A robotics teaching lab builds small tabletop arms and needs a strain wave gear unit for their joints. Students study this type of drive on a working arm, and ready-made precision units cost more than the rest of the arm. The lab's own motor drives the unit from the front through a keyed coupling. A bracket carries the unit by its front face, and the next link bolts to its rear. The joint turns endlessly both ways, indoors at 15 to 30 °C. The part that flexes must be replaceable at the bench.

The maker is a small prototype machine shop. It has no budget for dedicated tooling, and one technician builds every unit by hand.

| Item | Target or limit |
|---|---|
| Volume | 50 a year |
| Works cost | 250 euros |
| Ratio | 25:1 |
| Output torque | 2 N m running, 3.5 N m peak |
| Input speed | 300 rpm steady, 600 rpm for short spells |
| Motor torque at the shaft | 0.26 N m |
| Payload | 1 kg, 200 mm from the output face, along or across the axis |
| Lost motion at the output | 1° at most |
| Size | 90 mm across, 70 mm long with the input shaft |
| Mass | 350 g at most |
| Coupling | 12 mm bore, 4 mm key to DIN 6885, grips 14 mm of shaft |
| Bracket | plate up to 5 mm thick; spigot 17.6 mm outside, 14 mm inside, 1 mm high; six M3 screws on a 51 mm circle, entering 2.5 to 3.8 mm |
| Link | spigot 10 mm across, 2.5 mm high; four M3 screws on a 15 mm circle, entering 4 to 6 mm; 3 mm pin on that circle, midway between two screws |

---

**What the joint has to carry**

The payload is 10 N at 200 mm. Held across the axis it asks for 2 N m of torque. Held along the axis it tilts the output by the same amount. The 3.5 N m peak covers speeding the link up.

At 25:1, 2 N m needs 0.08 N m at the input without losses. I assume 50% efficiency for printed, greased teeth, so 0.16 N m, which the 0.26 N m motor gives. The peak needs 0.28 N m at that efficiency, so it is only reached above 54%.

**A cup with one mesh**

Two layouts fit. A flat unit has a flexible toothed ring inside two rigid ones that lie side by side, and is short. Its second mesh adds its own play to a 1° limit. A cup has one mesh and takes its torque out through its floor. It is 22.4 mm long before its boss, which the 70 mm allows, so I choose the cup.

An oval generator makes two mesh zones, so the tooth counts differ by two. With 50 teeth on the cup and 52 on the fixed ring, the ratio is 50/2 = 25.

**A wall that bends 624 times a minute**

The cup's bore is 53 mm and its wall 1.3 mm. On the long axis the rollers push it out by 1.1 mm a side. Bending strain in the plain wall is 0.65 × 3 × 1.1 / 27.15² = 0.29%. In nylon, at 1,700 MPa, that is 5 MPa. A steel cup of this wall would see about 600 MPa before any tooth notch. A thinner one would need its teeth cut with a dedicated tool. So the cup is PA12, printed from powder, with machined holes and boss.

Torque hardly matters to the wall: 3,500 / (2π × 27.15² × 1.3) = 0.6 MPa of shear. The tooth roots decide its life, so they get 1 mm radii.

**Teeth that stay as printed**

Cup teeth are 2.3 mm high, 1.8 mm wide at the foot and 0.6 mm at the tip. On the long axis their tips stand at radius 31.2 mm. The ring's tips are at 29.6 mm and its roots at 31.9 mm, so the teeth engage by at least 1.6 mm, with up to 0.7 mm left at the root.

Printed gaps come out narrow. At the cup tooth's tip the ring's gap is therefore 1.2 mm wide, 0.3 mm clear on each side. Outside 60.6 mm diameter the gap narrows gently toward the root; inside it, it flares to 3 mm so that passing tips clear.

**Six rollers that can be set**

A solid oval cam in a flexible ball bearing supports the cup all round, but its lift is fixed, while every printed bore comes out a little different. I use six 623 bearings on an aluminium plate: one at each end of the long axis and one 27° to either side. At 27° neighbouring 10 mm rollers are 0.4 mm apart.

Each roller sits on a stainless stud with 0.2 mm of eccentricity. Turning the stud sets the lift to suit the cup, and a lock nut holds it. The plate's bore and seats are milled in one set-up, so opposite seats lie equally far from the bore.

**Holding the shaft and the link**

The input shaft is 12 mm stainless steel, as the coupling demands, and stands out 21 mm for the bracket plate and the coupling. A 6901 bearing in the front cover locates it. Its 3.99 mm tail floats in a 684 bearing inside the output hub, 30 mm behind, so the generator cannot rock.

The output sees 10 N × 206.6 mm = 2.1 N m of tilt at its bearing. Two 7 mm deep-groove bearings side by side would be 9 mm longer than one 5 mm crossed roller bearing. The unit would grow from 63.5 to 72.5 mm, over the limit. I take the crossed roller RAU2005, 20 × 31 × 5 mm. Its moment rating, about 17 N m, is to be confirmed in the catalogue.

The bearing is pressed into the rear housing and clamped against a 1.6 mm lip by an aluminium retainer. The retainer's rim stands 0.2 mm off the housing, so its screws load only the outer ring.

**From nylon into steel**

Four 3 mm pins and four posts on an aluminium clamp disc carry the torque from the cup to the stainless hub, all on a 15 mm circle. If the pins carried the peak alone, each would take 3.5 / 0.0075 / 4 = 117 N, or 18 MPa on the 2.2 mm of nylon between the chamfers. The posts seat on the hub, so the screws clamp metal and keep their preload when the nylon creeps.

**Three printed housing pieces**

Cover, ring gear and rear housing hold about 95 cm³. In aluminium they would add 136 g and break the 350 g limit. Moulding loses on cost: a 5,000 euro mould adds 100 euros to each of the first year's 50 units. I print them in PETG and machine only the bearing seats and their lips, the shaft opening, the retainer's recess and the dowel holes.

The split follows the printing. The ring's teeth stand upright on the bed, and both bearing seats open toward the tool. Six M3 × 35 bolts on a 70 mm circle hold the stack, and two 3 mm dowels pressed through the ring align it. The bolt holes lie 1.4 mm outside the tooth roots, which with 2.3 mm beyond them gives 78 mm. The bolts are tightened to only 0.12 N m above the nuts' drag, or the PETG creeps.

**Bought parts and cables**

Bearings, screws, pins, inserts, nuts and the shaft's snap ring are stock. The unit has no wiring. The shaft is solid, so the arm's cables pass outside, and need a slip ring where the joint turns endlessly.

**Building it and changing the cup**

1. The hub, bonded into its bearing, goes into the rear housing, followed by the retainer and the ring gear.
2. The cup's round teeth reach past the ring's tips, so the technician spreads its bore to 55.4 mm and slides it in oval. Four screws hold it.
3. The plate is screwed to the shaft, the rollers go on and the studs are set. The shaft is then pushed into the cover and held by its snap ring, and the cover goes on with the rollers in line with the oval.

To change a cup, six bolts release the cover with the whole input, and the cup screws are then in reach. The studs are set again to suit the new cup, with the shaft out of the cover.

**Check against the brief**

- Ratio: met, 25:1.
- Running torque: missed by the sum. At 2 N m the cup's roots see an estimated 25 MPa, over the 15 to 20 MPa they bear for a million bends. It also needs at least 31% efficiency from the motor, which is to be tested.
- Peak torque: missed by the sum, and to be tested. It needs 54% efficiency; at the assumed 50% the motor gives 0.26 × 25 × 0.5 = 3.25 N m. Before release, either a test must show the 54% or the lab must agree to a stronger motor, sized by the efficiency measured: 3.5 / 25 / 0.5 = 0.28 N m at the shaft if that is 50%, and more if it is lower. I estimate 36 MPa at the cup's roots, against a strength of 48 MPa.
- Speed: to be tested. At 300 rpm and 2 N m about 2.5 W of heat goes into a plastic housing, in rooms of up to 30 °C, and twice that in the spells at 600 rpm.
- Payload: missed by the sum across the axis, where moving it takes the same 2 N m and so puts the same 25 MPa on the cup's roots. Along the axis it is to be tested. Tilt pulls on a front insert with 2 × 2.43 / (6 × 0.0255) = 32 N.
- Lost motion: to be tested. The long-axis teeth alone would allow 0.6 / 31.2 rad = 1.1°, but their neighbours touch sooner; I expect about 0.5°. If it exceeds 1°, the ring's gaps must be narrowed.
- Size: met, 78 mm across and 63.5 mm long, against 90 and 70 mm.
- Mass: met, under 300 g against 350 g: about 120 g of PETG, 78 g of stainless steel, 23 g of aluminium, 9 g of nylon and 65 g of bought parts.
- Coupling, bracket and link: met. A 5 mm plate leaves 21 − 5 = 16 mm of shaft for the 14 mm grip, with a 4 mm keyway. The bracket's spigot fits the 17.6 mm opening and clears the 13 mm snap ring; its screws have 4 mm deep holes. The link has a 10 mm recess 3 mm deep, threads 6.6 mm deep and a pin hole midway between two.
- Endless turning: met by the unit, where nothing stops the output; cables that pass it need a slip ring.
- Replaceable flexing part: met by the unit, where six bolts and four screws free the cup. The spreading tool isn't in the model yet, and must be one that the shop can make itself.
- Study on a working arm: to be tested, by how much of the moving teeth shows through the clear printed PETG.
- Volume: to be tested. No piece needs a mould or a gear cutter, but the technician's hours per unit are still to be timed.
- Cost: not costed. Printing, stock bearings and the absence of moulds serve it, but before release the prices of all parts and the technician's hours must be added up against the 250 euros.

The cup is the weak spot. I estimate 25 MPa at its roots at 2 N m, while sintered nylon bears 15 to 20 MPa for a million bends, which is 27 hours at 300 rpm. It stays a wear part whose life needs a test, but a broken cup drops the link and its 1 kg, whatever the motor does. The roots' 1 mm radii already nearly fill the gaps between the teeth, so before release the cup's wall, teeth or material must change until the roots bear their stress with margin, up to a set number of hours at which the cup is replaced. The lab must also agree to limit the motor's current in its controller to the least that still lifts a load of 3.5 N m, since at good efficiency the motor could exceed that. Friction must not be relied on to hold a load. So that the link can't fall on a hand when the power fails, the motor must have a brake before release, one that closes without power and holds 3.5 / 25 = 0.14 N m at the shaft; it adds weight and cost to the arm, so the lab must agree to it. The model doesn't have what is still open: it has the cup described here, and no brake, current limit or stronger motor.

design.py (build123d, millimetres) builds the pieces and their assembly, and ends with product, the parts list, where each made piece names the folder of its shop programs. Its other words: bodies: what moves as one, the first standing still; joins: how the copies of a body hold; joints: a tree, each at 0 in the pose drawn; flexible: thin and springy; couples: gears, screws, belts and cables; order: each copy with the way it comes from, and how far; show: about six seconds of the product at work; stands: false if it is held, hung or bolted down; mounted: what a wall, door or bench holds; planet: wheels on a carrier; bends: pressed aside as the other moves; part_of: the larger machine; yearly: how many are made in a year; spec: the ratings, loads, sizes and flows of such a product; tools: tool points with their payload; tolerances: datums, sizes and fits that matter, by piece.

FILE: design.py
"""Strain wave gear unit for a robot joint: 25:1, cup type, with a six-roller wave generator."""

from math import atan2, cos, degrees, hypot, radians, sin, sqrt

from build123d import *


# Each made piece has the gear's axis as its z, pointing to the rear (the retainer's to the front). In the product the rear is +y.

# Bearings: bore, outside, width
INPUT_BEARING = (12, 24, 6)  # 6901
OUTPUT_BEARING = (20, 31, 5)  # RAU2005, preloaded crossed rollers that carry the link's tilting moment
OUTPUT_SHOULDER_D, OUTPUT_LIP_D = 22.5, 27  # what the RAU2005's two rings bear on
PILOT_BEARING = (4, 9, 4)  # 684
ROLLER = (3, 10, 4)  # 623, one on each seat of the generator
BAND_SUNK, SEAL_BEAD_D = 0.2, 19  # seals lie so far below a bearing's faces; a bead stiffens those of the 6901

# Holes and edges
M3, M3_CLEAR, M3_TAP_DRILL, M3_INSERT_D = 3, 3.4, 2.5, 4
M3_CLOSE, M2_5 = 3.2, 2.5
M2, M2_CLEAR, M2_INSERT_D = 2, 2.4, 3
LEAD_IN = 0.3
BEARING_PRESS, BEARING_GLUE_GAP = 0.08, 0.1  # in the rear housing and in the cover, on the diameter
BOND_GAP = 0.02  # for the retaining compound that holds both bearings on the hub, on the diameter
SLIP = 0.01  # of a journal or shank in its bore
PIN_PRESS, PIN_PLAY = 0.02, 0.02  # each pin is tight in one piece and slides in the next

# Housing
HOUSING_D = 78
COVER_L, RING_L, REAR_L = 7.4, 13.2, 19.4
RIM_CHAMFER = 4
CAVITY_D = 60.8
BOLTS, BOLT_CIRCLE = 6, 70
POCKET_W, POCKET_DEPTH = 6.5, 4
NUT_TRAP_AF, NUT_TRAP_DEPTH = 5.6, 2.4
PIN_D, PIN_ANGLE = 3, 30  # the ring's six holes between the bolts
DOWEL_L, DOWEL_HOLE_DEPTH = 20, 4.2  # two dowels line up the three housing pieces
DOWEL_ANGLES = (150, 330)

# Front cover
COVER_WALL = 5
COVER_BOSS_D, SHAFT_OPENING_D = 29.6, 17.6  # the opening is bored with the bearing's seat, and centres the bracket's spigot
MOUNTS, MOUNT_CIRCLE, MOUNT_ANGLE, MOUNT_DEPTH = 6, 51, 30, 4  # a bracket's screws enter 2.5 to 3.8

# Rear housing and bearing retainer
REAR_WALL = 7.8
LIP_T = 1.6  # behind the output bearing
RETAINER_D, RETAINER_T = 46, 2.7
RETAINER_STEP, RETAINER_PLAY = 0.4, 0.2
RETAINER_GAP = 0.2  # under its rim, so that all the screws' force goes into the bearing's outer ring
RETAINER_SCREWS, RETAINER_CIRCLE, RETAINER_SINK_D = 6, 38, 4.6
RETAINER_ANGLE, RETAINER_HOLE_DEPTH = 15, 4.6

# Teeth
CUP_TEETH = 50
RING_TEETH = CUP_TEETH + 2
RATIO = CUP_TEETH / (RING_TEETH - CUP_TEETH)
RING_TIP_D, RING_ROOT_D, RING_FACE = 59.2, 63.8, 8.6
# From root to knee a gap takes the bent cup's tooth with 0.3 of backlash, since printed gaps come out narrow; from there it flares, so that the tips pass
RING_GAP_MOUTH, RING_GAP_KNEE, RING_GAP_ROOT = 3, 1.7, 0.8
RING_KNEE_D = 60.6
CUP_TIP_D, CUP_FACE = 60.2, 6
CUP_TOOTH_BASE, CUP_TOOTH_TIP = 1.8, 0.6
CUP_ROOT_R = 1  # nearly a full round, since the wall flexes between the teeth
TOOTH_LEAD_IN = 0.5  # on the ends of the teeth that meet as the cup goes in
MESH_ANGLE = 73  # long axis of the generator, from +x toward +z

# Flexspline: made round, and drawn so although the rollers bend it oval by DEFLECTION a side
CUP_BORE, CUP_WALL, CUP_L, CUP_CORNER = 53, 1.3, 22.4, 0.7
CUP_FLOOR = 1
CUP_GAP = 0.5  # between its mouth and the cover
TRACK_TAPER, TRACK_L = 0.2, 5.5  # the bore narrows toward the mouth, and so lies flat on the rollers when the cup cones
MOUTH_LEAD_IN, MOUTH_LEAD_L = 0.7, 0.7  # takes the rollers in
CUP_BOSS_D = 23
DEFLECTION, SIDE_DEFLECTION = 1.1, 0.6  # at the middle and at the side rollers; the mouth rises more

# Wave generator
PLATE_T, PLATE_END_R, PLATE_CORNER_R = 4.5, 25.7, 3.5
WAIST_W, WAIST_R = 20, 36
SEAT_D, SEAT_H, SEAT_CHAMFER = 6, 0.7, 0.4
SIDE_ROLLER_ANGLE = 27
SPACER_D, SPACER_L = 13.6, 5.9
BORE_CHAMFER = 0.6  # clears the fillet at the shaft's flange
FLANGE_SCREWS, FLANGE_CIRCLE, FLANGE_ANGLE = 4, 16, 45

# Roller stud: turning it moves its roller in or out by up to THROW, which sets the mesh of each unit
THROW = 0.2
STUD_HEAD_D, STUD_HEAD_H, STUD_SLOT = 5, 2, 1  # the slot points along the throw
STUD_L, STUD_THREAD_L = 8.7, 4.5
STUD_DRAW = 0.2  # the journal ends so far short of the seat, so that the nut clamps the roller's inner ring

# Input shaft: js6, a transition fit in its bearing and a push fit in the generator
SHAFT_D, SHAFT_PROUD, SHAFT_CHAMFER = INPUT_BEARING[0], 21, 1
KEY_W, KEY_DEPTH = 4, 2.5  # keyway to DIN 6885
KEY_L = 16
SNAP_WIRE, SNAP_GROOVE_R, SNAP_GROOVE_D, SNAP_GAP = 1, 0.6, 11, 3  # wire ring and groove to DIN 7993
SNAP_PLAY = 0.1  # between ring and bearing
FLANGE_D, FLANGE_T = 20, 5
SHAFT_FILLET = 0.4
TAIL_D, TAIL_FLOAT = 6, 0.6

# Output hub and clamp disc
HUB_FACE_D, HUB_PROUD = 26, 2.5
HUB_SHOULDER_L, HUB_IN_CUP = 0.5, 1.3
HUB_SCREWS, HUB_CIRCLE = 4, 15
CUP_THREAD_DEPTH, CUP_DRILL_DEPTH = 4.2, 5.5
DRIVE_PIN_L, DRIVE_PIN_ANGLE = 6, 45  # a pin between each two cup screws keys the cup to the hub
DRIVE_HOLE_DEPTH, DRIVE_DRILL_D = 3.6, 2.8
LINK_THREAD_DEPTH = 6.6  # behind each pin; the driven link's screws enter 4 to 6
LINK_PIN_DEPTH, LINK_DRILL_DEPTH = 3.1, 3.6  # for the ISO 2338 pin that clocks the link
HUB_RELIEF_D, HUB_RELIEF_DEPTH, PILOT_SUNK = 7, 0.6, 0.2
CENTRING_D, CENTRING_DEPTH = 10, 3
DISC_T, DISC_BORE, DISC_EDGE_R = 2, 7, 0.8
POST_HOLE_D, POST_PRESS, BOSS_NIP = 4.8, 0.04, 0.04  # the disc's posts are tight in the cup, and a little shorter than its boss

# Depths behind the front face
RING_Y = COVER_L
REAR_Y = RING_Y + RING_L
BACK_Y = REAR_Y + REAR_L
INPUT_BEARING_Y = COVER_L - INPUT_BEARING[2]
SNAP_Y = INPUT_BEARING_Y - SNAP_PLAY - SNAP_WIRE / 2
CUP_Y = RING_Y + CUP_GAP
PLATE_Y = RING_Y + SPACER_L
FLANGE_Y = PLATE_Y + PLATE_T
SEAT_Y = PLATE_Y - SEAT_H
ROLLER_Y = SEAT_Y - ROLLER[2]
OUTPUT_BEARING_Y = BACK_Y - LIP_T - OUTPUT_BEARING[2]
RECESS_Y = OUTPUT_BEARING_Y + RETAINER_STEP + RETAINER_GAP
RETAINER_Y = RECESS_Y - RETAINER_GAP - RETAINER_T
HUB_Y = OUTPUT_BEARING_Y - HUB_IN_CUP
FLOOR_Y = CUP_Y + CUP_L - CUP_FLOOR
DISC_Y = FLOOR_Y + BOSS_NIP
PILOT_Y = HUB_Y + PILOT_SUNK
OUTPUT_Y = BACK_Y + HUB_PROUD
AXIS_Z = HOUSING_D / 2

# Sizes that follow from them
INPUT_SEAT_D = INPUT_BEARING[1] + BEARING_GLUE_GAP
OUTPUT_SEAT_D = OUTPUT_BEARING[1] - BEARING_PRESS
RECESS_D = RETAINER_D + RETAINER_PLAY
RETAINER_STEP_D = OUTPUT_BEARING[1] + 2 * RETAINER_PLAY
PIN_PRESS_D, PIN_SLIP_D = PIN_D - PIN_PRESS, PIN_D + PIN_PLAY
HUB_SEAT_D = OUTPUT_BEARING[0] - BOND_GAP
HUB_BORE_D = PILOT_BEARING[1] + BOND_GAP
HUB_L = OUTPUT_Y - HUB_Y
HUB_SEAT_L = HUB_IN_CUP + OUTPUT_BEARING[2]
HUB_BORE_DEPTH = PILOT_SUNK + PILOT_BEARING[2]
POST_D, POST_L = POST_HOLE_D + POST_PRESS, HUB_Y - DISC_Y
STUD_JOURNAL_D, STUD_SHANK_D = ROLLER[0] - SLIP, M2_5 - SLIP
JOURNAL_D = PILOT_BEARING[0] - SLIP
JOURNAL_Y = PILOT_Y - TAIL_FLOAT
SHAFT_END_Y = PILOT_Y + PILOT_BEARING[2]

# Where the studs and their rollers stand: (angle from the long axis, radius). As drawn each throw points along the rim, midway in its range
STUD_PLACES = [
    (end + side, CUP_BORE / 2 + (SIDE_DEFLECTION if side else DEFLECTION) - ROLLER[1] / 2)
    for end in (0, 180)
    for side in (-SIDE_ROLLER_ANGLE, 0, SIDE_ROLLER_ANGLE)
]
ROLLER_PLACES = [(angle - degrees(atan2(THROW, radius)), hypot(THROW, radius)) for angle, radius in STUD_PLACES]

ON_BASE = (Align.CENTER, Align.CENTER, Align.MIN)
UNDER_TOP = (Align.CENTER, Align.CENTER, Align.MAX)


def polar(radius, angle):
    return radius * cos(radians(angle)), radius * sin(radians(angle))


def circle_of(diameter, count, start=0):
    return [polar(diameter / 2, start + 360 * k / count) for k in range(count)]


def rim_at(part, diameter, z):
    """The round edges of that diameter at that height."""
    return [e for e in part.edges().filter_by(GeomType.CIRCLE) if abs(2 * e.radius - diameter) < 1e-4 and abs(e.arc_center.Z - z) < 1e-4]


ROLLER_SEATS = [polar(radius, angle) for angle, radius in STUD_PLACES]
DOWEL_PLACES = [polar(BOLT_CIRCLE / 2, -angle) for angle in DOWEL_ANGLES]


def bolt_pockets():
    """Six U-shaped pockets for heads and nuts, open to the rim."""
    with BuildSketch() as pockets:
        with PolarLocations(BOLT_CIRCLE / 2, BOLTS):
            Circle(POCKET_W / 2)
            Rectangle(POCKET_W, POCKET_W, align=(Align.MIN, Align.CENTER))
    return pockets.sketch


def make_front_cover():
    with BuildPart() as cover:
        Cylinder(HOUSING_D / 2, COVER_L, align=ON_BASE)
        chamfer(rim_at(cover, HOUSING_D, 0), RIM_CHAMFER)
        # Recess for the heads of the roller studs, round the bearing boss
        with BuildSketch(Plane.XY.offset(COVER_WALL)):
            Circle(CAVITY_D / 2)
            Circle(COVER_BOSS_D / 2, mode=Mode.SUBTRACT)
        extrude(amount=COVER_L, mode=Mode.SUBTRACT)
        # Seat of the 6901 bearing, and its lip
        with Locations((0, 0, COVER_L)):
            CounterBoreHole(SHAFT_OPENING_D / 2, INPUT_SEAT_D / 2, INPUT_BEARING[2])
        chamfer(rim_at(cover, INPUT_SEAT_D, COVER_L) + rim_at(cover, SHAFT_OPENING_D, 0), LEAD_IN)
        extrude(bolt_pockets(), POCKET_DEPTH, mode=Mode.SUBTRACT)
        with PolarLocations(BOLT_CIRCLE / 2, BOLTS):
            Hole(M3_CLEAR / 2)
        # Blind holes for the mounting inserts
        with PolarLocations(MOUNT_CIRCLE / 2, MOUNTS, MOUNT_ANGLE):
            Cylinder(M3_INSERT_D / 2, MOUNT_DEPTH, align=ON_BASE, mode=Mode.SUBTRACT)
        # Dowel holes
        with Locations(*[(x, y, COVER_L) for x, y in DOWEL_PLACES]):
            Cylinder(PIN_SLIP_D / 2, DOWEL_HOLE_DEPTH, align=UNDER_TOP, mode=Mode.SUBTRACT)
        chamfer(rim_at(cover, PIN_SLIP_D, COVER_L), LEAD_IN)
    return cover.part


def ring_tooth_gaps():
    mouth = sqrt((RING_TIP_D / 2) ** 2 - (RING_GAP_MOUTH / 2) ** 2)
    flank = [(mouth, RING_GAP_MOUTH / 2), (RING_KNEE_D / 2, RING_GAP_KNEE / 2), (RING_ROOT_D / 2, RING_GAP_ROOT / 2)]
    with BuildSketch() as gaps:
        with PolarLocations(0, RING_TEETH, -MESH_ANGLE):
            Polygon((mouth - 1, 0), *[(x, -y) for x, y in flank], *flank[::-1], align=None)
    return gaps.sketch


def make_ring_gear():
    tip, run_out, gaps = RING_TIP_D / 2, (CAVITY_D - RING_TIP_D) / 2, ring_tooth_gaps()
    with BuildPart() as ring:
        # The tooth tips lead the cup in at the front, and run out into the cavity at 45 degrees
        with BuildSketch(Plane.XZ):
            Polygon(
                (tip, TOOTH_LEAD_IN), (tip + TOOTH_LEAD_IN, 0), (HOUSING_D / 2, 0), (HOUSING_D / 2, RING_L),
                (CAVITY_D / 2, RING_L), (CAVITY_D / 2, RING_FACE + run_out), (tip, RING_FACE), align=None,
            )
        revolve(axis=Axis.Z)
        extrude(gaps, RING_FACE, mode=Mode.SUBTRACT)
        # In the run-out the gaps are only as deep as the cavity
        with BuildSketch(Plane.XY.offset(RING_FACE)):
            add(gaps)
            Circle(CAVITY_D / 2, mode=Mode.INTERSECT)
        extrude(amount=run_out, mode=Mode.SUBTRACT)
        with PolarLocations(BOLT_CIRCLE / 2, BOLTS):
            Hole(M3_CLEAR / 2)
        with PolarLocations(BOLT_CIRCLE / 2, BOLTS, PIN_ANGLE):
            Hole(PIN_PRESS_D / 2)
        chamfer(rim_at(ring, PIN_PRESS_D, 0), LEAD_IN)
    return ring.part


def make_rear_housing():
    floor, recess = REAR_L - REAR_WALL, RECESS_Y - REAR_Y
    with BuildPart() as housing:
        Cylinder(HOUSING_D / 2, REAR_L, align=ON_BASE)
        chamfer(rim_at(housing, HOUSING_D, REAR_L), RIM_CHAMFER)
        Cylinder(CAVITY_D / 2, floor, align=ON_BASE, mode=Mode.SUBTRACT)
        # Recess for the retainer
        Cylinder(RECESS_D / 2, recess, align=ON_BASE, mode=Mode.SUBTRACT)
        # Seat of the RAU2005 bearing, and the lip that its outer ring is clamped against
        Cylinder(OUTPUT_SEAT_D / 2, REAR_L - LIP_T, align=ON_BASE, mode=Mode.SUBTRACT)
        Hole(OUTPUT_LIP_D / 2)
        chamfer(rim_at(housing, OUTPUT_SEAT_D, recess) + rim_at(housing, RECESS_D, floor), LEAD_IN)
        extrude(Pos(0, 0, REAR_L - POCKET_DEPTH) * bolt_pockets(), POCKET_DEPTH, mode=Mode.SUBTRACT)
        # Nut traps
        with BuildSketch(Plane.XY.offset(REAR_L - POCKET_DEPTH)):
            with PolarLocations(BOLT_CIRCLE / 2, BOLTS):
                RegularPolygon(NUT_TRAP_AF / 2, 6, major_radius=False, rotation=30)
        extrude(amount=-NUT_TRAP_DEPTH, mode=Mode.SUBTRACT)
        with PolarLocations(BOLT_CIRCLE / 2, BOLTS):
            Hole(M3_CLEAR / 2)
        # Blind holes for the retainer's inserts
        with Locations((0, 0, recess)), PolarLocations(RETAINER_CIRCLE / 2, RETAINER_SCREWS, -RETAINER_ANGLE):
            Cylinder(M2_INSERT_D / 2, RETAINER_HOLE_DEPTH, align=ON_BASE, mode=Mode.SUBTRACT)
        # Dowel holes
        with Locations(*DOWEL_PLACES):
            Cylinder(PIN_SLIP_D / 2, DOWEL_HOLE_DEPTH, align=ON_BASE, mode=Mode.SUBTRACT)
        chamfer(rim_at(housing, PIN_SLIP_D, 0), LEAD_IN)
    return housing.part


def make_flexspline():
    bore, outside, tip = CUP_BORE / 2, CUP_BORE / 2 + CUP_WALL, CUP_TIP_D / 2
    base = sqrt(outside**2 - (CUP_TOOTH_BASE / 2) ** 2)
    floor, seat, end = CUP_L - CUP_FLOOR, HUB_Y - CUP_Y, OUTPUT_BEARING_Y - CUP_Y
    mouth, track = bore - TRACK_TAPER + MOUTH_LEAD_IN, bore - TRACK_TAPER * (1 - MOUTH_LEAD_L / TRACK_L)
    with BuildPart() as cup:
        Cylinder(outside, CUP_L, align=ON_BASE)
        fillet(rim_at(cup, 2 * outside, CUP_L), CUP_CORNER + CUP_FLOOR)
        with BuildSketch() as teeth:
            Circle(outside)
            with PolarLocations(0, CUP_TEETH):
                Polygon((base - CUP_WALL / 2, 0), (base, -CUP_TOOTH_BASE / 2), (tip, -CUP_TOOTH_TIP / 2), (tip, CUP_TOOTH_TIP / 2), (base, CUP_TOOTH_BASE / 2), align=None)
            fillet([v for v in teeth.vertices() if hypot(v.X, v.Y) < (outside + tip) / 2], CUP_ROOT_R)
        extrude(amount=CUP_FACE)
        with BuildSketch(Plane.XZ):
            # Bore, with the rollers' track and its lead-in
            Polygon((0, 0), (mouth, 0), (track, MOUTH_LEAD_L), (bore, TRACK_L), (bore, floor), (0, floor), align=None)
            # Lead-in at the rear ends of the teeth
            with Locations((tip, CUP_FACE)):
                RegularPolygon(TOOTH_LEAD_IN, 4)
        revolve(axis=Axis.Z, mode=Mode.SUBTRACT)
        fillet(rim_at(cup, CUP_BORE, floor), CUP_CORNER)
        # Boss that is centred on the hub's end, and whose rim backs the bearing's inner ring
        with Locations((0, 0, CUP_L)):
            Cylinder(CUP_BOSS_D / 2, end - CUP_L, align=ON_BASE)
        fillet(rim_at(cup, CUP_BOSS_D, CUP_L), CUP_FLOOR)
        with Locations((0, 0, end)):
            CounterBoreHole(DISC_BORE / 2, OUTPUT_BEARING[0] / 2, HUB_IN_CUP)
        # Holes for the clamp disc's posts and the drive pins
        with PolarLocations(HUB_CIRCLE / 2, HUB_SCREWS):
            Hole(POST_HOLE_D / 2)
        with PolarLocations(HUB_CIRCLE / 2, HUB_SCREWS, DRIVE_PIN_ANGLE):
            Hole(PIN_PRESS_D / 2)
        chamfer(rim_at(cup, OUTPUT_BEARING[0], end) + rim_at(cup, POST_HOLE_D, floor) + rim_at(cup, PIN_PRESS_D, seat), LEAD_IN)
    return cup.part


def generator_outline():
    """A disc with two hollow sides; its long axis is x."""
    with BuildSketch() as outline:
        Circle(PLATE_END_R)
        with GridLocations(0, WAIST_W + 2 * WAIST_R, 1, 2):
            Circle(WAIST_R, mode=Mode.SUBTRACT)
        fillet([v for v in outline.vertices() if abs(v.Y) > WAIST_W / 2 + 1], PLATE_CORNER_R)
    return outline.sketch


def make_wave_generator():
    with BuildPart() as generator:
        extrude(generator_outline(), PLATE_T)
        # Seats for the rollers' inner rings
        with Locations(*ROLLER_SEATS):
            Cylinder(SEAT_D / 2, SEAT_H, align=UNDER_TOP)
        chamfer(rim_at(generator, SEAT_D, -SEAT_H), SEAT_CHAMFER)
        # Sleeve that bears on the input bearing's inner ring
        Cylinder(SPACER_D / 2, SPACER_L, align=UNDER_TOP)
        Hole(SHAFT_D / 2)
        chamfer(rim_at(generator, SHAFT_D, PLATE_T), BORE_CHAMFER)
        # Reamed holes for the roller studs
        with Locations(*ROLLER_SEATS):
            Hole(M2_5 / 2)
        chamfer(rim_at(generator, M2_5, -SEAT_H), LEAD_IN)
        with PolarLocations(FLANGE_CIRCLE / 2, FLANGE_SCREWS, FLANGE_ANGLE):
            Hole(M2 / 2)
    return generator.part


def make_roller_stud():
    """z = 0 lies on the roller's seat; journal and head stand off the shank toward +y."""
    top = -ROLLER[2] - STUD_HEAD_H
    with BuildPart() as stud:
        with Locations((0, THROW, top)):
            Cylinder(STUD_HEAD_D / 2, STUD_HEAD_H, align=ON_BASE)
            Cylinder(STUD_JOURNAL_D / 2, -top - STUD_DRAW, align=ON_BASE)
        # Shank, with an M2.5 thread at its end
        with Locations((0, 0, -STUD_DRAW)):
            Cylinder(STUD_SHANK_D / 2, STUD_DRAW + STUD_L, align=ON_BASE)
        chamfer(rim_at(stud, STUD_SHANK_D, STUD_L), LEAD_IN)
        with Locations((0, THROW, top)):
            Box(STUD_SLOT, 2 * STUD_HEAD_D, STUD_SLOT, align=ON_BASE, mode=Mode.SUBTRACT)
    return stud.part


def make_input_shaft():
    """z = 0 lies in the unit's front face."""
    tail_y = FLANGE_Y + FLANGE_T
    with BuildPart() as shaft:
        with BuildSketch(Plane.XZ):
            Polygon(
                (0, -SHAFT_PROUD), (SHAFT_D / 2, -SHAFT_PROUD), (SHAFT_D / 2, FLANGE_Y), (FLANGE_D / 2, FLANGE_Y), (FLANGE_D / 2, tail_y),
                (TAIL_D / 2, tail_y), (TAIL_D / 2, JOURNAL_Y), (JOURNAL_D / 2, JOURNAL_Y), (JOURNAL_D / 2, SHAFT_END_Y), (0, SHAFT_END_Y), align=None,
            )
            with Locations((SNAP_GROOVE_D / 2 + SNAP_GROOVE_R, SNAP_Y)):
                Circle(SNAP_GROOVE_R, mode=Mode.SUBTRACT)
        revolve(axis=Axis.Z)
        chamfer(rim_at(shaft, SHAFT_D, -SHAFT_PROUD), SHAFT_CHAMFER)
        chamfer(rim_at(shaft, FLANGE_D, FLANGE_Y) + rim_at(shaft, FLANGE_D, tail_y), LEAD_IN)
        chamfer(rim_at(shaft, TAIL_D, JOURNAL_Y) + rim_at(shaft, JOURNAL_D, SHAFT_END_Y), LEAD_IN)
        fillet(rim_at(shaft, SHAFT_D, FLANGE_Y) + rim_at(shaft, TAIL_D, tail_y), SHAFT_FILLET)
        # Keyway, open at the tip, on the -y side
        with BuildSketch(Plane.XZ.offset(SHAFT_D / 2 - KEY_DEPTH)):
            with Locations((0, -SHAFT_PROUD)):
                SlotOverall(2 * KEY_L, KEY_W, rotation=90)
        extrude(amount=KEY_DEPTH, mode=Mode.SUBTRACT)
        with Locations((0, 0, tail_y)), PolarLocations(FLANGE_CIRCLE / 2, FLANGE_SCREWS, FLANGE_ANGLE):
            Hole(M2_CLEAR / 2, FLANGE_T)
    return shaft.part


def make_output_hub():
    with BuildPart() as hub:
        Cylinder(HUB_SEAT_D / 2, HUB_SEAT_L, align=ON_BASE)
        with Locations((0, 0, HUB_SEAT_L)):
            Cylinder(OUTPUT_SHOULDER_D / 2, HUB_SHOULDER_L, align=ON_BASE)
        # The flange runs in the housing's lip, and so shields the bearing
        with Locations((0, 0, HUB_L)):
            Cylinder(HUB_FACE_D / 2, HUB_L - HUB_SEAT_L - HUB_SHOULDER_L, align=UNDER_TOP)
        # Seat of the 684 bearing, relieved under its inner ring
        Cylinder(HUB_BORE_D / 2, HUB_BORE_DEPTH, align=ON_BASE, mode=Mode.SUBTRACT)
        Cylinder(HUB_RELIEF_D / 2, HUB_BORE_DEPTH + HUB_RELIEF_DEPTH, align=ON_BASE, mode=Mode.SUBTRACT)
        # Recess that centres the driven link
        with Locations((0, 0, HUB_L)):
            Hole(CENTRING_D / 2, CENTRING_DEPTH)
        chamfer(rim_at(hub, HUB_SEAT_D, 0) + rim_at(hub, HUB_BORE_D, 0) + rim_at(hub, HUB_FACE_D, HUB_L) + rim_at(hub, CENTRING_D, HUB_L), LEAD_IN)
        # Blind threads for the cup screws
        with PolarLocations(HUB_CIRCLE / 2, HUB_SCREWS):
            Cylinder(M3 / 2, CUP_THREAD_DEPTH, align=ON_BASE, mode=Mode.SUBTRACT)
            Cylinder(M3_TAP_DRILL / 2, CUP_DRILL_DEPTH, align=ON_BASE, mode=Mode.SUBTRACT)
        # Between them: holes for the drive pins in front, and threads for the driven link behind
        with PolarLocations(HUB_CIRCLE / 2, HUB_SCREWS, DRIVE_PIN_ANGLE):
            Hole(DRIVE_DRILL_D / 2)
            Cylinder(PIN_SLIP_D / 2, DRIVE_HOLE_DEPTH, align=ON_BASE, mode=Mode.SUBTRACT)
        with Locations((0, 0, HUB_L)), PolarLocations(HUB_CIRCLE / 2, HUB_SCREWS, DRIVE_PIN_ANGLE):
            Hole(M3 / 2, LINK_THREAD_DEPTH)
        # Pin hole that clocks the driven link
        with Locations((HUB_CIRCLE / 2, 0, HUB_L)):
            Hole(DRIVE_DRILL_D / 2, LINK_DRILL_DEPTH)
            Hole(PIN_D / 2, LINK_PIN_DEPTH)
    return hub.part


def make_clamp_disc():
    with BuildPart() as disc:
        Cylinder(CUP_BOSS_D / 2, DISC_T, align=UNDER_TOP)
        # The cup's floor flexes over a round edge
        fillet(rim_at(disc, CUP_BOSS_D, 0), DISC_EDGE_R)
        Hole(DISC_BORE / 2)
        # The posts take the cup's torque and seat on the hub, so that the screws clamp metal only
        with PolarLocations(HUB_CIRCLE / 2, HUB_SCREWS):
            Cylinder(POST_D / 2, POST_L, align=ON_BASE)
            Hole(M3_CLOSE / 2)
    return disc.part


def make_bearing_retainer():
    with BuildPart() as retainer:
        Cylinder(RETAINER_D / 2, RETAINER_T, align=UNDER_TOP)
        chamfer(rim_at(retainer, RETAINER_D, -RETAINER_T), LEAD_IN)
        Hole(OUTPUT_LIP_D / 2)
        # Step that bears on the bearing's outer ring
        with Locations((0, 0, -RETAINER_T)):
            Cylinder(RETAINER_STEP_D / 2, RETAINER_STEP, align=ON_BASE, mode=Mode.SUBTRACT)
        with PolarLocations(RETAINER_CIRCLE / 2, RETAINER_SCREWS):
            CounterSinkHole(M2_CLEAR / 2, RETAINER_SINK_D / 2, counter_sink_angle=90)
    return retainer.part


# Bought parts


def make_inner_ring(bore, outside, width):
    with BuildPart() as ring:
        Cylinder((bore + 0.32 * (outside - bore)) / 2, width, align=ON_BASE)
        Hole(bore / 2)
    return ring.part


def make_outer_ring(bore, outside, width, band=0.72, edge=0.3, bead_d=None):
    """With the band of its seals or rollers, which lies a little below the faces."""
    with BuildPart() as ring:
        Cylinder(outside / 2, width, align=ON_BASE)
        chamfer(ring.edges().filter_by(GeomType.CIRCLE), edge)
        Hole((bore + 0.36 * (outside - bore)) / 2)
        with Locations((0, 0, 0), (0, 0, width)):
            Cylinder((bore + band * (outside - bore)) / 2, 2 * BAND_SUNK, mode=Mode.SUBTRACT)
        if bead_d:
            with Locations((0, 0, BAND_SUNK), (0, 0, width - BAND_SUNK)):
                Torus(bead_d / 2, BAND_SUNK, mode=Mode.SUBTRACT)
    return ring.part


def make_screw(d, length, head_d, head_h, key, head="cap"):
    """The origin lies where the head bears (countersunk: in its top face); the shank points to -z."""
    top = 0 if head == "countersunk" else head_h
    with BuildPart() as screw:
        Cylinder(d / 2, length, align=UNDER_TOP)
        chamfer(rim_at(screw, d, -length), 0.12 * d)
        if head == "countersunk":
            Cone(d / 2, head_d / 2, head_h, align=UNDER_TOP)
        else:
            Cylinder(head_d / 2, head_h, align=ON_BASE)
            fillet(rim_at(screw, head_d, head_h), (0.85 if head == "button" else 0.1) * head_h)
        with BuildSketch(Plane.XY.offset(top)):
            RegularPolygon(key / 2, 6, major_radius=False)
        extrude(amount=-0.55 * head_h, mode=Mode.SUBTRACT)
    return screw.part


def make_lock_nut(d, across_flats, hexagon_h, height):
    with BuildPart() as nut:
        with BuildSketch():
            RegularPolygon(across_flats / 2, 6, major_radius=False, rotation=30)
        extrude(amount=hexagon_h)
        with Locations((0, 0, hexagon_h)):
            Cone(0.47 * across_flats, 0.4 * across_flats, height - hexagon_h, align=ON_BASE)
        Hole(d / 2)
    return nut.part


def make_insert(d, outside, length):
    with BuildPart() as insert:
        Cylinder(outside / 2, length, align=UNDER_TOP)
        Hole(d / 2)
    return insert.part


def make_pin(length):
    with BuildPart() as pin:
        Cylinder(PIN_D / 2, length, align=ON_BASE)
        chamfer(pin.edges().filter_by(GeomType.CIRCLE), 0.3)
    return pin.part


def make_snap_ring():
    middle = (SNAP_GROOVE_D + SNAP_WIRE) / 2
    with BuildPart() as ring:
        Torus(middle, SNAP_WIRE / 2)
        with Locations((0, -middle)):
            Box(SNAP_GAP, SNAP_GAP, SNAP_GAP, mode=Mode.SUBTRACT)
    return ring.part


def spot(y, angle=0, radius=0):
    """A point at depth y; the angle is seen from the front, from +x toward +z."""
    x, z = polar(radius, angle)
    return [x, y, AXIS_Z + z]


def to_rear(y, angle=0, radius=0):
    """There, with the piece's z to the rear and its x outward."""
    return Pos(*spot(y, angle, radius)) * Rot(-90, 0, 0) * Rot(0, 0, -angle)


def to_front(y, angle=0, radius=0):
    return Pos(*spot(y, angle, radius)) * Rot(90, 0, 0) * Rot(0, 0, angle)


def steps(count, start=0):
    return [start + 360 * k / count for k in range(count)]


if __name__ == "__main__":
    roller_inner, roller_outer = make_inner_ring(*ROLLER), make_outer_ring(*ROLLER)
    roller_stud, stud_nut = make_roller_stud(), make_lock_nut(M2_5, 5, 2, 2.75)
    housing_bolt = make_screw(M3, 35, 5.5, 3, 2.5)
    flange_screw = make_screw(M2, 8, 3.8, 2, 1.5)
    cup_screw = make_screw(M3, 8, 5.7, 1.65, 2, "button")
    retainer_screw = make_screw(M2, 6, 4.48, 1.24, 1.3, "countersunk")
    mounting_insert, retainer_insert = make_insert(M3, M3_INSERT_D, 3), make_insert(M2, M2_INSERT_D, 4)
    lock_nut, dowel, drive_pin = make_lock_nut(M3, 5.5, 2.4, 4), make_pin(DOWEL_L), make_pin(DRIVE_PIN_L)
    assembly = Compound(children=[
        to_rear(0) * make_front_cover(),  # Front cover-1
        to_rear(RING_Y) * make_ring_gear(),  # Ring gear-1
        to_rear(REAR_Y) * make_rear_housing(),  # Rear housing-1
        to_rear(CUP_Y, MESH_ANGLE) * make_flexspline(),  # Flexspline-1
        to_rear(PLATE_Y, MESH_ANGLE) * make_wave_generator(),  # Wave generator-1
        to_rear(0, MESH_ANGLE) * make_input_shaft(),  # Input shaft-1
        to_rear(HUB_Y, MESH_ANGLE) * make_output_hub(),  # Output hub-1
        to_rear(DISC_Y, MESH_ANGLE) * make_clamp_disc(),  # Clamp disc-1
        to_front(RETAINER_Y, RETAINER_ANGLE) * make_bearing_retainer(),  # Bearing retainer-1
        to_rear(INPUT_BEARING_Y) * make_inner_ring(*INPUT_BEARING),  # Input bearing inner ring-1
        to_rear(INPUT_BEARING_Y) * make_outer_ring(*INPUT_BEARING, bead_d=SEAL_BEAD_D),  # Input bearing outer ring-1
        to_rear(OUTPUT_BEARING_Y) * make_inner_ring(*OUTPUT_BEARING),  # Output bearing inner ring-1
        to_rear(OUTPUT_BEARING_Y) * make_outer_ring(*OUTPUT_BEARING, band=0.55, edge=0.15),  # Output bearing outer ring-1
        to_rear(PILOT_Y) * make_inner_ring(*PILOT_BEARING),  # Pilot bearing inner ring-1
        to_rear(PILOT_Y) * make_outer_ring(*PILOT_BEARING),  # Pilot bearing outer ring-1
        to_rear(SNAP_Y, MESH_ANGLE) * make_snap_ring(),  # Snap ring-1
        *[to_rear(ROLLER_Y, MESH_ANGLE + a, r) * roller_inner for a, r in ROLLER_PLACES],  # Roller inner ring
        *[to_rear(ROLLER_Y, MESH_ANGLE + a, r) * roller_outer for a, r in ROLLER_PLACES],  # Roller outer ring
        *[to_rear(SEAT_Y, MESH_ANGLE + a, r) * roller_stud for a, r in STUD_PLACES],  # Roller stud
        *[to_rear(FLANGE_Y, MESH_ANGLE + a, r) * stud_nut for a, r in STUD_PLACES],  # Stud nut
        *[to_rear(FLANGE_Y + FLANGE_T, MESH_ANGLE + a, FLANGE_CIRCLE / 2) * flange_screw for a in steps(FLANGE_SCREWS, FLANGE_ANGLE)],  # Flange screw
        *[to_front(DISC_Y - DISC_T, MESH_ANGLE + a, HUB_CIRCLE / 2) * cup_screw for a in steps(HUB_SCREWS)],  # Cup screw
        *[to_rear(DISC_Y, MESH_ANGLE + a, HUB_CIRCLE / 2) * drive_pin for a in steps(HUB_SCREWS, DRIVE_PIN_ANGLE)],  # Drive pin
        *[to_front(RETAINER_Y, a, RETAINER_CIRCLE / 2) * retainer_screw for a in steps(RETAINER_SCREWS, RETAINER_ANGLE)],  # Retainer screw
        *[to_front(RECESS_Y, a, RETAINER_CIRCLE / 2) * retainer_insert for a in steps(RETAINER_SCREWS, RETAINER_ANGLE)],  # Retainer insert
        *[to_front(0, a, MOUNT_CIRCLE / 2) * mounting_insert for a in steps(MOUNTS, MOUNT_ANGLE)],  # Mounting insert
        *[to_rear(RING_Y + (RING_L - DOWEL_L) / 2, a, BOLT_CIRCLE / 2) * dowel for a in DOWEL_ANGLES],  # Dowel
        *[to_front(POCKET_DEPTH, a, BOLT_CIRCLE / 2) * housing_bolt for a in steps(BOLTS)],  # Housing bolt
        *[to_rear(BACK_Y - POCKET_DEPTH - NUT_TRAP_DEPTH, a, BOLT_CIRCLE / 2) * lock_nut for a in steps(BOLTS)],  # Lock nut
    ])


def copies(name, count):
    return [f"{name}-{k + 1}" for k in range(count)]


ROLLERS = len(ROLLER_PLACES)
AXIS, FRONT, REAR = [0, 1, 0], [0, -1, 0], [0, 1, 0]
RAU2005 = {"bought": "crossed roller bearing RAU2005 CC0, preloaded, 20 x 31 x 5", "material": "bearing steel 100Cr6", "finish": "steel"}

product = {
    "name": "Strain wave gear reducer for a robot joint, 25:1",
    "yearly": 50,
    "part_of": "robot arm",
    "stands": False,
    "mounted": ["Front cover-1"],
    "pieces": {
        "Front cover": {"folder": "front_cover", "material": "PETG", "finish": "clear"},
        "Ring gear": {"folder": "ring_gear", "material": "PETG", "finish": "clear"},
        "Rear housing": {"folder": "rear_housing", "material": "PETG", "finish": "clear"},
        "Flexspline": {"folder": "flexspline", "material": "PA12", "finish": "#b02cb8 plastic", "flexible": True},
        "Wave generator": {"folder": "wave_generator", "material": "aluminium 6061-T6", "finish": "aluminium"},
        "Roller stud": {"folder": "roller_stud", "material": "stainless steel 303", "finish": "stainless steel",
                        "threads": [{"male": True, "d": M2_5, "pitch": 0.45, "from": [0, 0, STUD_L], "to": [0, 0, STUD_L - STUD_THREAD_L]}]},
        "Input shaft": {"folder": "input_shaft", "material": "stainless steel 303", "finish": "stainless steel"},
        "Output hub": {"folder": "output_hub", "material": "stainless steel 303", "finish": "stainless steel"},
        "Clamp disc": {"folder": "clamp_disc", "material": "aluminium 6061-T6", "finish": "aluminium"},
        "Bearing retainer": {"folder": "bearing_retainer", "material": "aluminium 6061-T6", "finish": "#28b4b4 anodised aluminium"},
        "Input bearing inner ring": {"bought": "BEARING 6901", "finish": "#a0a014 paint"},
        "Input bearing outer ring": {"bought": "BEARING 6901", "finish": "#a0a014 paint"},
        "Output bearing inner ring": {**RAU2005, "grams": 5},
        "Output bearing outer ring": {**RAU2005, "grams": 10},
        "Pilot bearing inner ring": {"bought": "BEARING 684"},
        "Pilot bearing outer ring": {"bought": "BEARING 684"},
        "Roller inner ring": {"bought": "BEARING 623"},
        "Roller outer ring": {"bought": "BEARING 623"},
        "Snap ring": {"bought": "round wire snap ring DIN 7993 A12", "material": "spring steel", "finish": "steel", "flexible": True, "grams": 0.2},
        "Stud nut": {"bought": "ISO10511 M2.5", "finish": "zinc steel"},
        "Flange screw": {"bought": "ISO4762 M2x8", "finish": "zinc steel"},
        "Cup screw": {"bought": "ISO7380 M3x8", "finish": "zinc steel"},
        "Retainer screw": {"bought": "ISO10642 M2x6", "finish": "zinc steel"},
        "Retainer insert": {"bought": "INSERT M2x4"},
        "Mounting insert": {"bought": "INSERT M3x3"},
        "Dowel": {"bought": "ISO2338 3x20"},
        "Drive pin": {"bought": "ISO2338 3x6"},
        "Housing bolt": {"bought": "ISO4762 M3x35", "finish": "zinc steel"},
        "Lock nut": {"bought": "ISO10511 M3", "finish": "zinc steel"},
    },
    # The shaft's tail floats in the pilot bearing, whose inner ring is only dragged round
    "bodies": {
        "housing": ["Front cover-1", "Ring gear-1", "Rear housing-1"],
        "input": ["Input shaft-1", "Wave generator-1", "Input bearing inner ring-1", "Pilot bearing inner ring-1", "Snap ring-1",
                  *copies("Roller inner ring", ROLLERS), *copies("Roller stud", ROLLERS), *copies("Stud nut", ROLLERS), *copies("Flange screw", FLANGE_SCREWS)],
        "output": ["Output hub-1", "Flexspline-1", "Clamp disc-1", "Output bearing inner ring-1", "Pilot bearing outer ring-1",
                   *copies("Cup screw", HUB_SCREWS), *copies("Drive pin", HUB_SCREWS)],
        **{f"roller {k + 1}": [ring] for k, ring in enumerate(copies("Roller outer ring", ROLLERS))},
    },
    "joins": [
        ["Input bearing outer ring-1", "Front cover-1", "glue"],  # epoxy
        ["Input bearing inner ring-1", "Input shaft-1", "press"],  # a transition fit, captive between sleeve and snap ring
        ["Output bearing outer ring-1", "Rear housing-1", "press"],
        # Retaining compound, cured before the hub meets any PETG
        ["Output bearing inner ring-1", "Output hub-1", "glue"],
        ["Pilot bearing outer ring-1", "Output hub-1", "glue"],
        ["Clamp disc-1", "Flexspline-1", "press"],
        ["Snap ring-1", "Input shaft-1", "snap"],
        *[[dowel, "Ring gear-1", "press"] for dowel in copies("Dowel", len(DOWEL_ANGLES))],
        *[[pin, "Flexspline-1", "press"] for pin in copies("Drive pin", HUB_SCREWS)],
        # The inserts are knurled and melted in with a hot iron
        *[[insert, "Front cover-1", "press"] for insert in copies("Mounting insert", MOUNTS)],
        *[[insert, "Rear housing-1", "press"] for insert in copies("Retainer insert", RETAINER_SCREWS)],
    ],
    "joints": [
        {"name": "input", "type": "hinge", "on": "housing", "moves": "input", "at": spot(COVER_L), "axis": AXIS},
        {"name": "output", "type": "hinge", "on": "housing", "moves": "output", "at": spot(OUTPUT_BEARING_Y), "axis": AXIS},
        *[{"name": f"roller {k + 1}", "type": "hinge", "on": "input", "moves": f"roller {k + 1}", "at": spot(ROLLER_Y, MESH_ANGLE + a, r), "axis": AXIS}
          for k, (a, r) in enumerate(ROLLER_PLACES)],
    ],
    # The rollers lead two mesh zones round the fixed ring; each input turn moves the cup back by two teeth
    "couples": [
        # The generator has no teeth: the cup's teeth mesh with those of the ring gear
        {"follows": "output", "drive": "input", "ratio": -1 / RATIO, "between": ["Flexspline-1", "Wave generator-1"]},
        # The input drives the rollers round the cup's bore; their spin is given per turn of the output
        *[{"follows": f"roller {k + 1}", "drive": "output", "ratio": CUP_BORE / ROLLER[1] * (RATIO + 1), "between": [ring, "Flexspline-1"], "friction": True, "planet": True}
          for k, ring in enumerate(copies("Roller outer ring", ROLLERS))],
    ],
    # Only the rollers bend the cup; the ring is named because the round cup reaches into teeth that the oval one clears
    "bends": [["Flexspline-1", other] for other in ["Ring gear-1", *copies("Roller outer ring", ROLLERS)]],
    # A bare reducer: motor, encoder and cables belong to the robot, so it has no drives
    "tools": [{"on": "Output hub-1", "at": spot(OUTPUT_Y), "payload_kg": 1}],  # it hangs 200 out, on a link of the robot
    # Teeth and cup bore are greased. Screws other than the housing bolts have a locking patch, since liquid thread lock cracks PETG
    "order": [
        {"put": ["Rear housing-1"]},
        {"put": copies("Retainer insert", RETAINER_SCREWS), "from": FRONT, "travel": 25},
        {"group": "hub", "steps": [
            {"put": ["Output hub-1"]},
            {"put": ["Output bearing outer ring-1", "Output bearing inner ring-1", "Pilot bearing outer ring-1", "Pilot bearing inner ring-1"], "from": FRONT, "travel": 15},
        ]},
        {"put": ["@hub"], "from": FRONT, "travel": 25},
        {"put": ["Bearing retainer-1"], "from": FRONT, "travel": 20},
        {"put": copies("Retainer screw", RETAINER_SCREWS), "from": FRONT, "travel": 25},  # crosswise, 0.04 N m above the patch's drag
        {"group": "ring", "steps": [
            {"put": ["Ring gear-1"]},
            {"put": copies("Dowel", len(DOWEL_ANGLES)), "from": FRONT, "travel": 25},
        ]},
        {"put": ["@ring"], "from": FRONT, "travel": 25},
        {"group": "cup", "steps": [
            {"put": ["Flexspline-1"]},
            {"put": ["Clamp disc-1"], "from": FRONT, "travel": 30},
            {"put": copies("Drive pin", HUB_SCREWS), "from": REAR, "travel": 10},
        ]},
        {"put": ["@cup"], "from": FRONT, "travel": 30},
        {"put": copies("Cup screw", HUB_SCREWS), "from": FRONT, "travel": 35},  # 0.7 N m
        *[{"group": f"stud {k + 1}", "steps": [
            {"put": [f"Roller stud-{k + 1}"]},
            {"put": [f"Roller outer ring-{k + 1}", f"Roller inner ring-{k + 1}"], "from": REAR, "travel": 15},
        ]} for k in range(ROLLERS)],
        {"group": "generator", "steps": [
            {"put": ["Input shaft-1"]},
            {"put": ["Wave generator-1"], "from": FRONT, "travel": 45},
            {"put": copies("Flange screw", FLANGE_SCREWS), "from": REAR, "travel": 30},
            *[{"put": [f"@stud {k + 1}"], "from": FRONT, "travel": 45} for k in range(ROLLERS)],
            # The studs are turned to suit this unit's cup and ring, opposite rollers alike within 0.03, and locked with 0.3 N m
            {"put": copies("Stud nut", ROLLERS), "from": REAR, "travel": 25},
        ]},
        {"group": "cover", "steps": [
            {"put": ["Front cover-1"]},
            {"put": copies("Mounting insert", MOUNTS), "from": FRONT, "travel": 10},
            {"put": ["Input bearing outer ring-1", "Input bearing inner ring-1"], "from": REAR, "travel": 15},
            {"put": ["@generator"], "from": REAR, "travel": 35},  # pushed on the shaft's flange, the inner ring backed through the opening
            {"put": ["Snap ring-1"], "from": FRONT, "travel": 30},
        ]},
        {"put": ["@cover"], "from": FRONT, "travel": 40},  # the shaft is turned until the rollers lie in line with the oval
        {"put": copies("Lock nut", BOLTS), "from": REAR, "travel": 15},
        {"put": copies("Housing bolt", BOLTS), "from": FRONT, "travel": 45},  # 0.12 N m above the lock nut's drag, so that the PETG doesn't creep
    ],
    "show": [{"move": {"input": 360}, "seconds": 2}, {"move": {"input": 180 * RATIO}, "seconds": 4, "steady": True}],
    "spec": {
        "size": [HOUSING_D, SHAFT_PROUD + OUTPUT_Y, HOUSING_D],
        "grams": 250,
        "rpm": 600,  # at the input, for short spells; 300 without a rest
        "loads": [
            {"joint": "output", "newton_metres": 2},  # running; 3.5 at peak, while the link speeds up
            {"on": "Output hub-1", "newtons": 10, "way": [0, 0, -1], "at": spot(OUTPUT_Y + 200)},  # the payload's 2 N m of tilt
        ],
        # "rated" is the torque of the robot's motor, which is no part of the unit
        "work": [{"drive": "input", "by": "motor", "out": "output", "travel": 360 / RATIO, "newtons": 2000, "rated": 260}],
        "mates": [["Front cover-1", f"PCD {MOUNT_CIRCLE}"], ["Output hub-1", f"PCD {HUB_CIRCLE}"]],
    },
    "tolerances": {
        "Input shaft": {"general": "ISO 2768-fH", "features": [
            {"at": [SHAFT_D / 2, 0, COVER_L - 1], "size": "js6", "ra": 0.8},
            {"at": [JOURNAL_D / 2, 0, PILOT_Y + 2], "size": "h6", "ra": 0.8},
        ]},
        "Wave generator": {"general": "ISO 2768-fH", "features": [
            {"at": [SHAFT_D / 2, 0, 0], "size": "H7"},
            *[{"at": [x, y, PLATE_T / 2], "size": "H7", "position": 0.05} for x, y in ROLLER_SEATS],
        ]},
        "Roller stud": {"general": "ISO 2768-fH", "features": [
            {"at": [STUD_JOURNAL_D / 2, THROW, -ROLLER[2] / 2], "size": "h7"},
            {"at": [STUD_SHANK_D / 2, 0, PLATE_T / 2], "size": "h7"},
        ]},
        "Output hub": {"general": "ISO 2768-fH", "features": [
            {"at": [HUB_SEAT_D / 2, 0, HUB_SEAT_L / 2], "size": "h6", "ra": 0.8},
            {"at": [HUB_BORE_D / 2, 0, HUB_BORE_DEPTH / 2], "size": "H7"},
            {"at": [CENTRING_D / 2, 0, HUB_L - CENTRING_DEPTH / 2], "size": "H7"},
            {"at": [HUB_CIRCLE / 2, 0, HUB_L - LINK_PIN_DEPTH / 2], "size": "H7", "position": 0.05},
            *[{"at": [x, y, DRIVE_HOLE_DEPTH / 2], "size": "H7", "position": 0.03} for x, y in circle_of(HUB_CIRCLE, HUB_SCREWS, DRIVE_PIN_ANGLE)],
        ]},
        "Front cover": {"features": [{"at": [SHAFT_OPENING_D / 2, 0, INPUT_BEARING_Y / 2], "size": "H9"}]},
    },
}
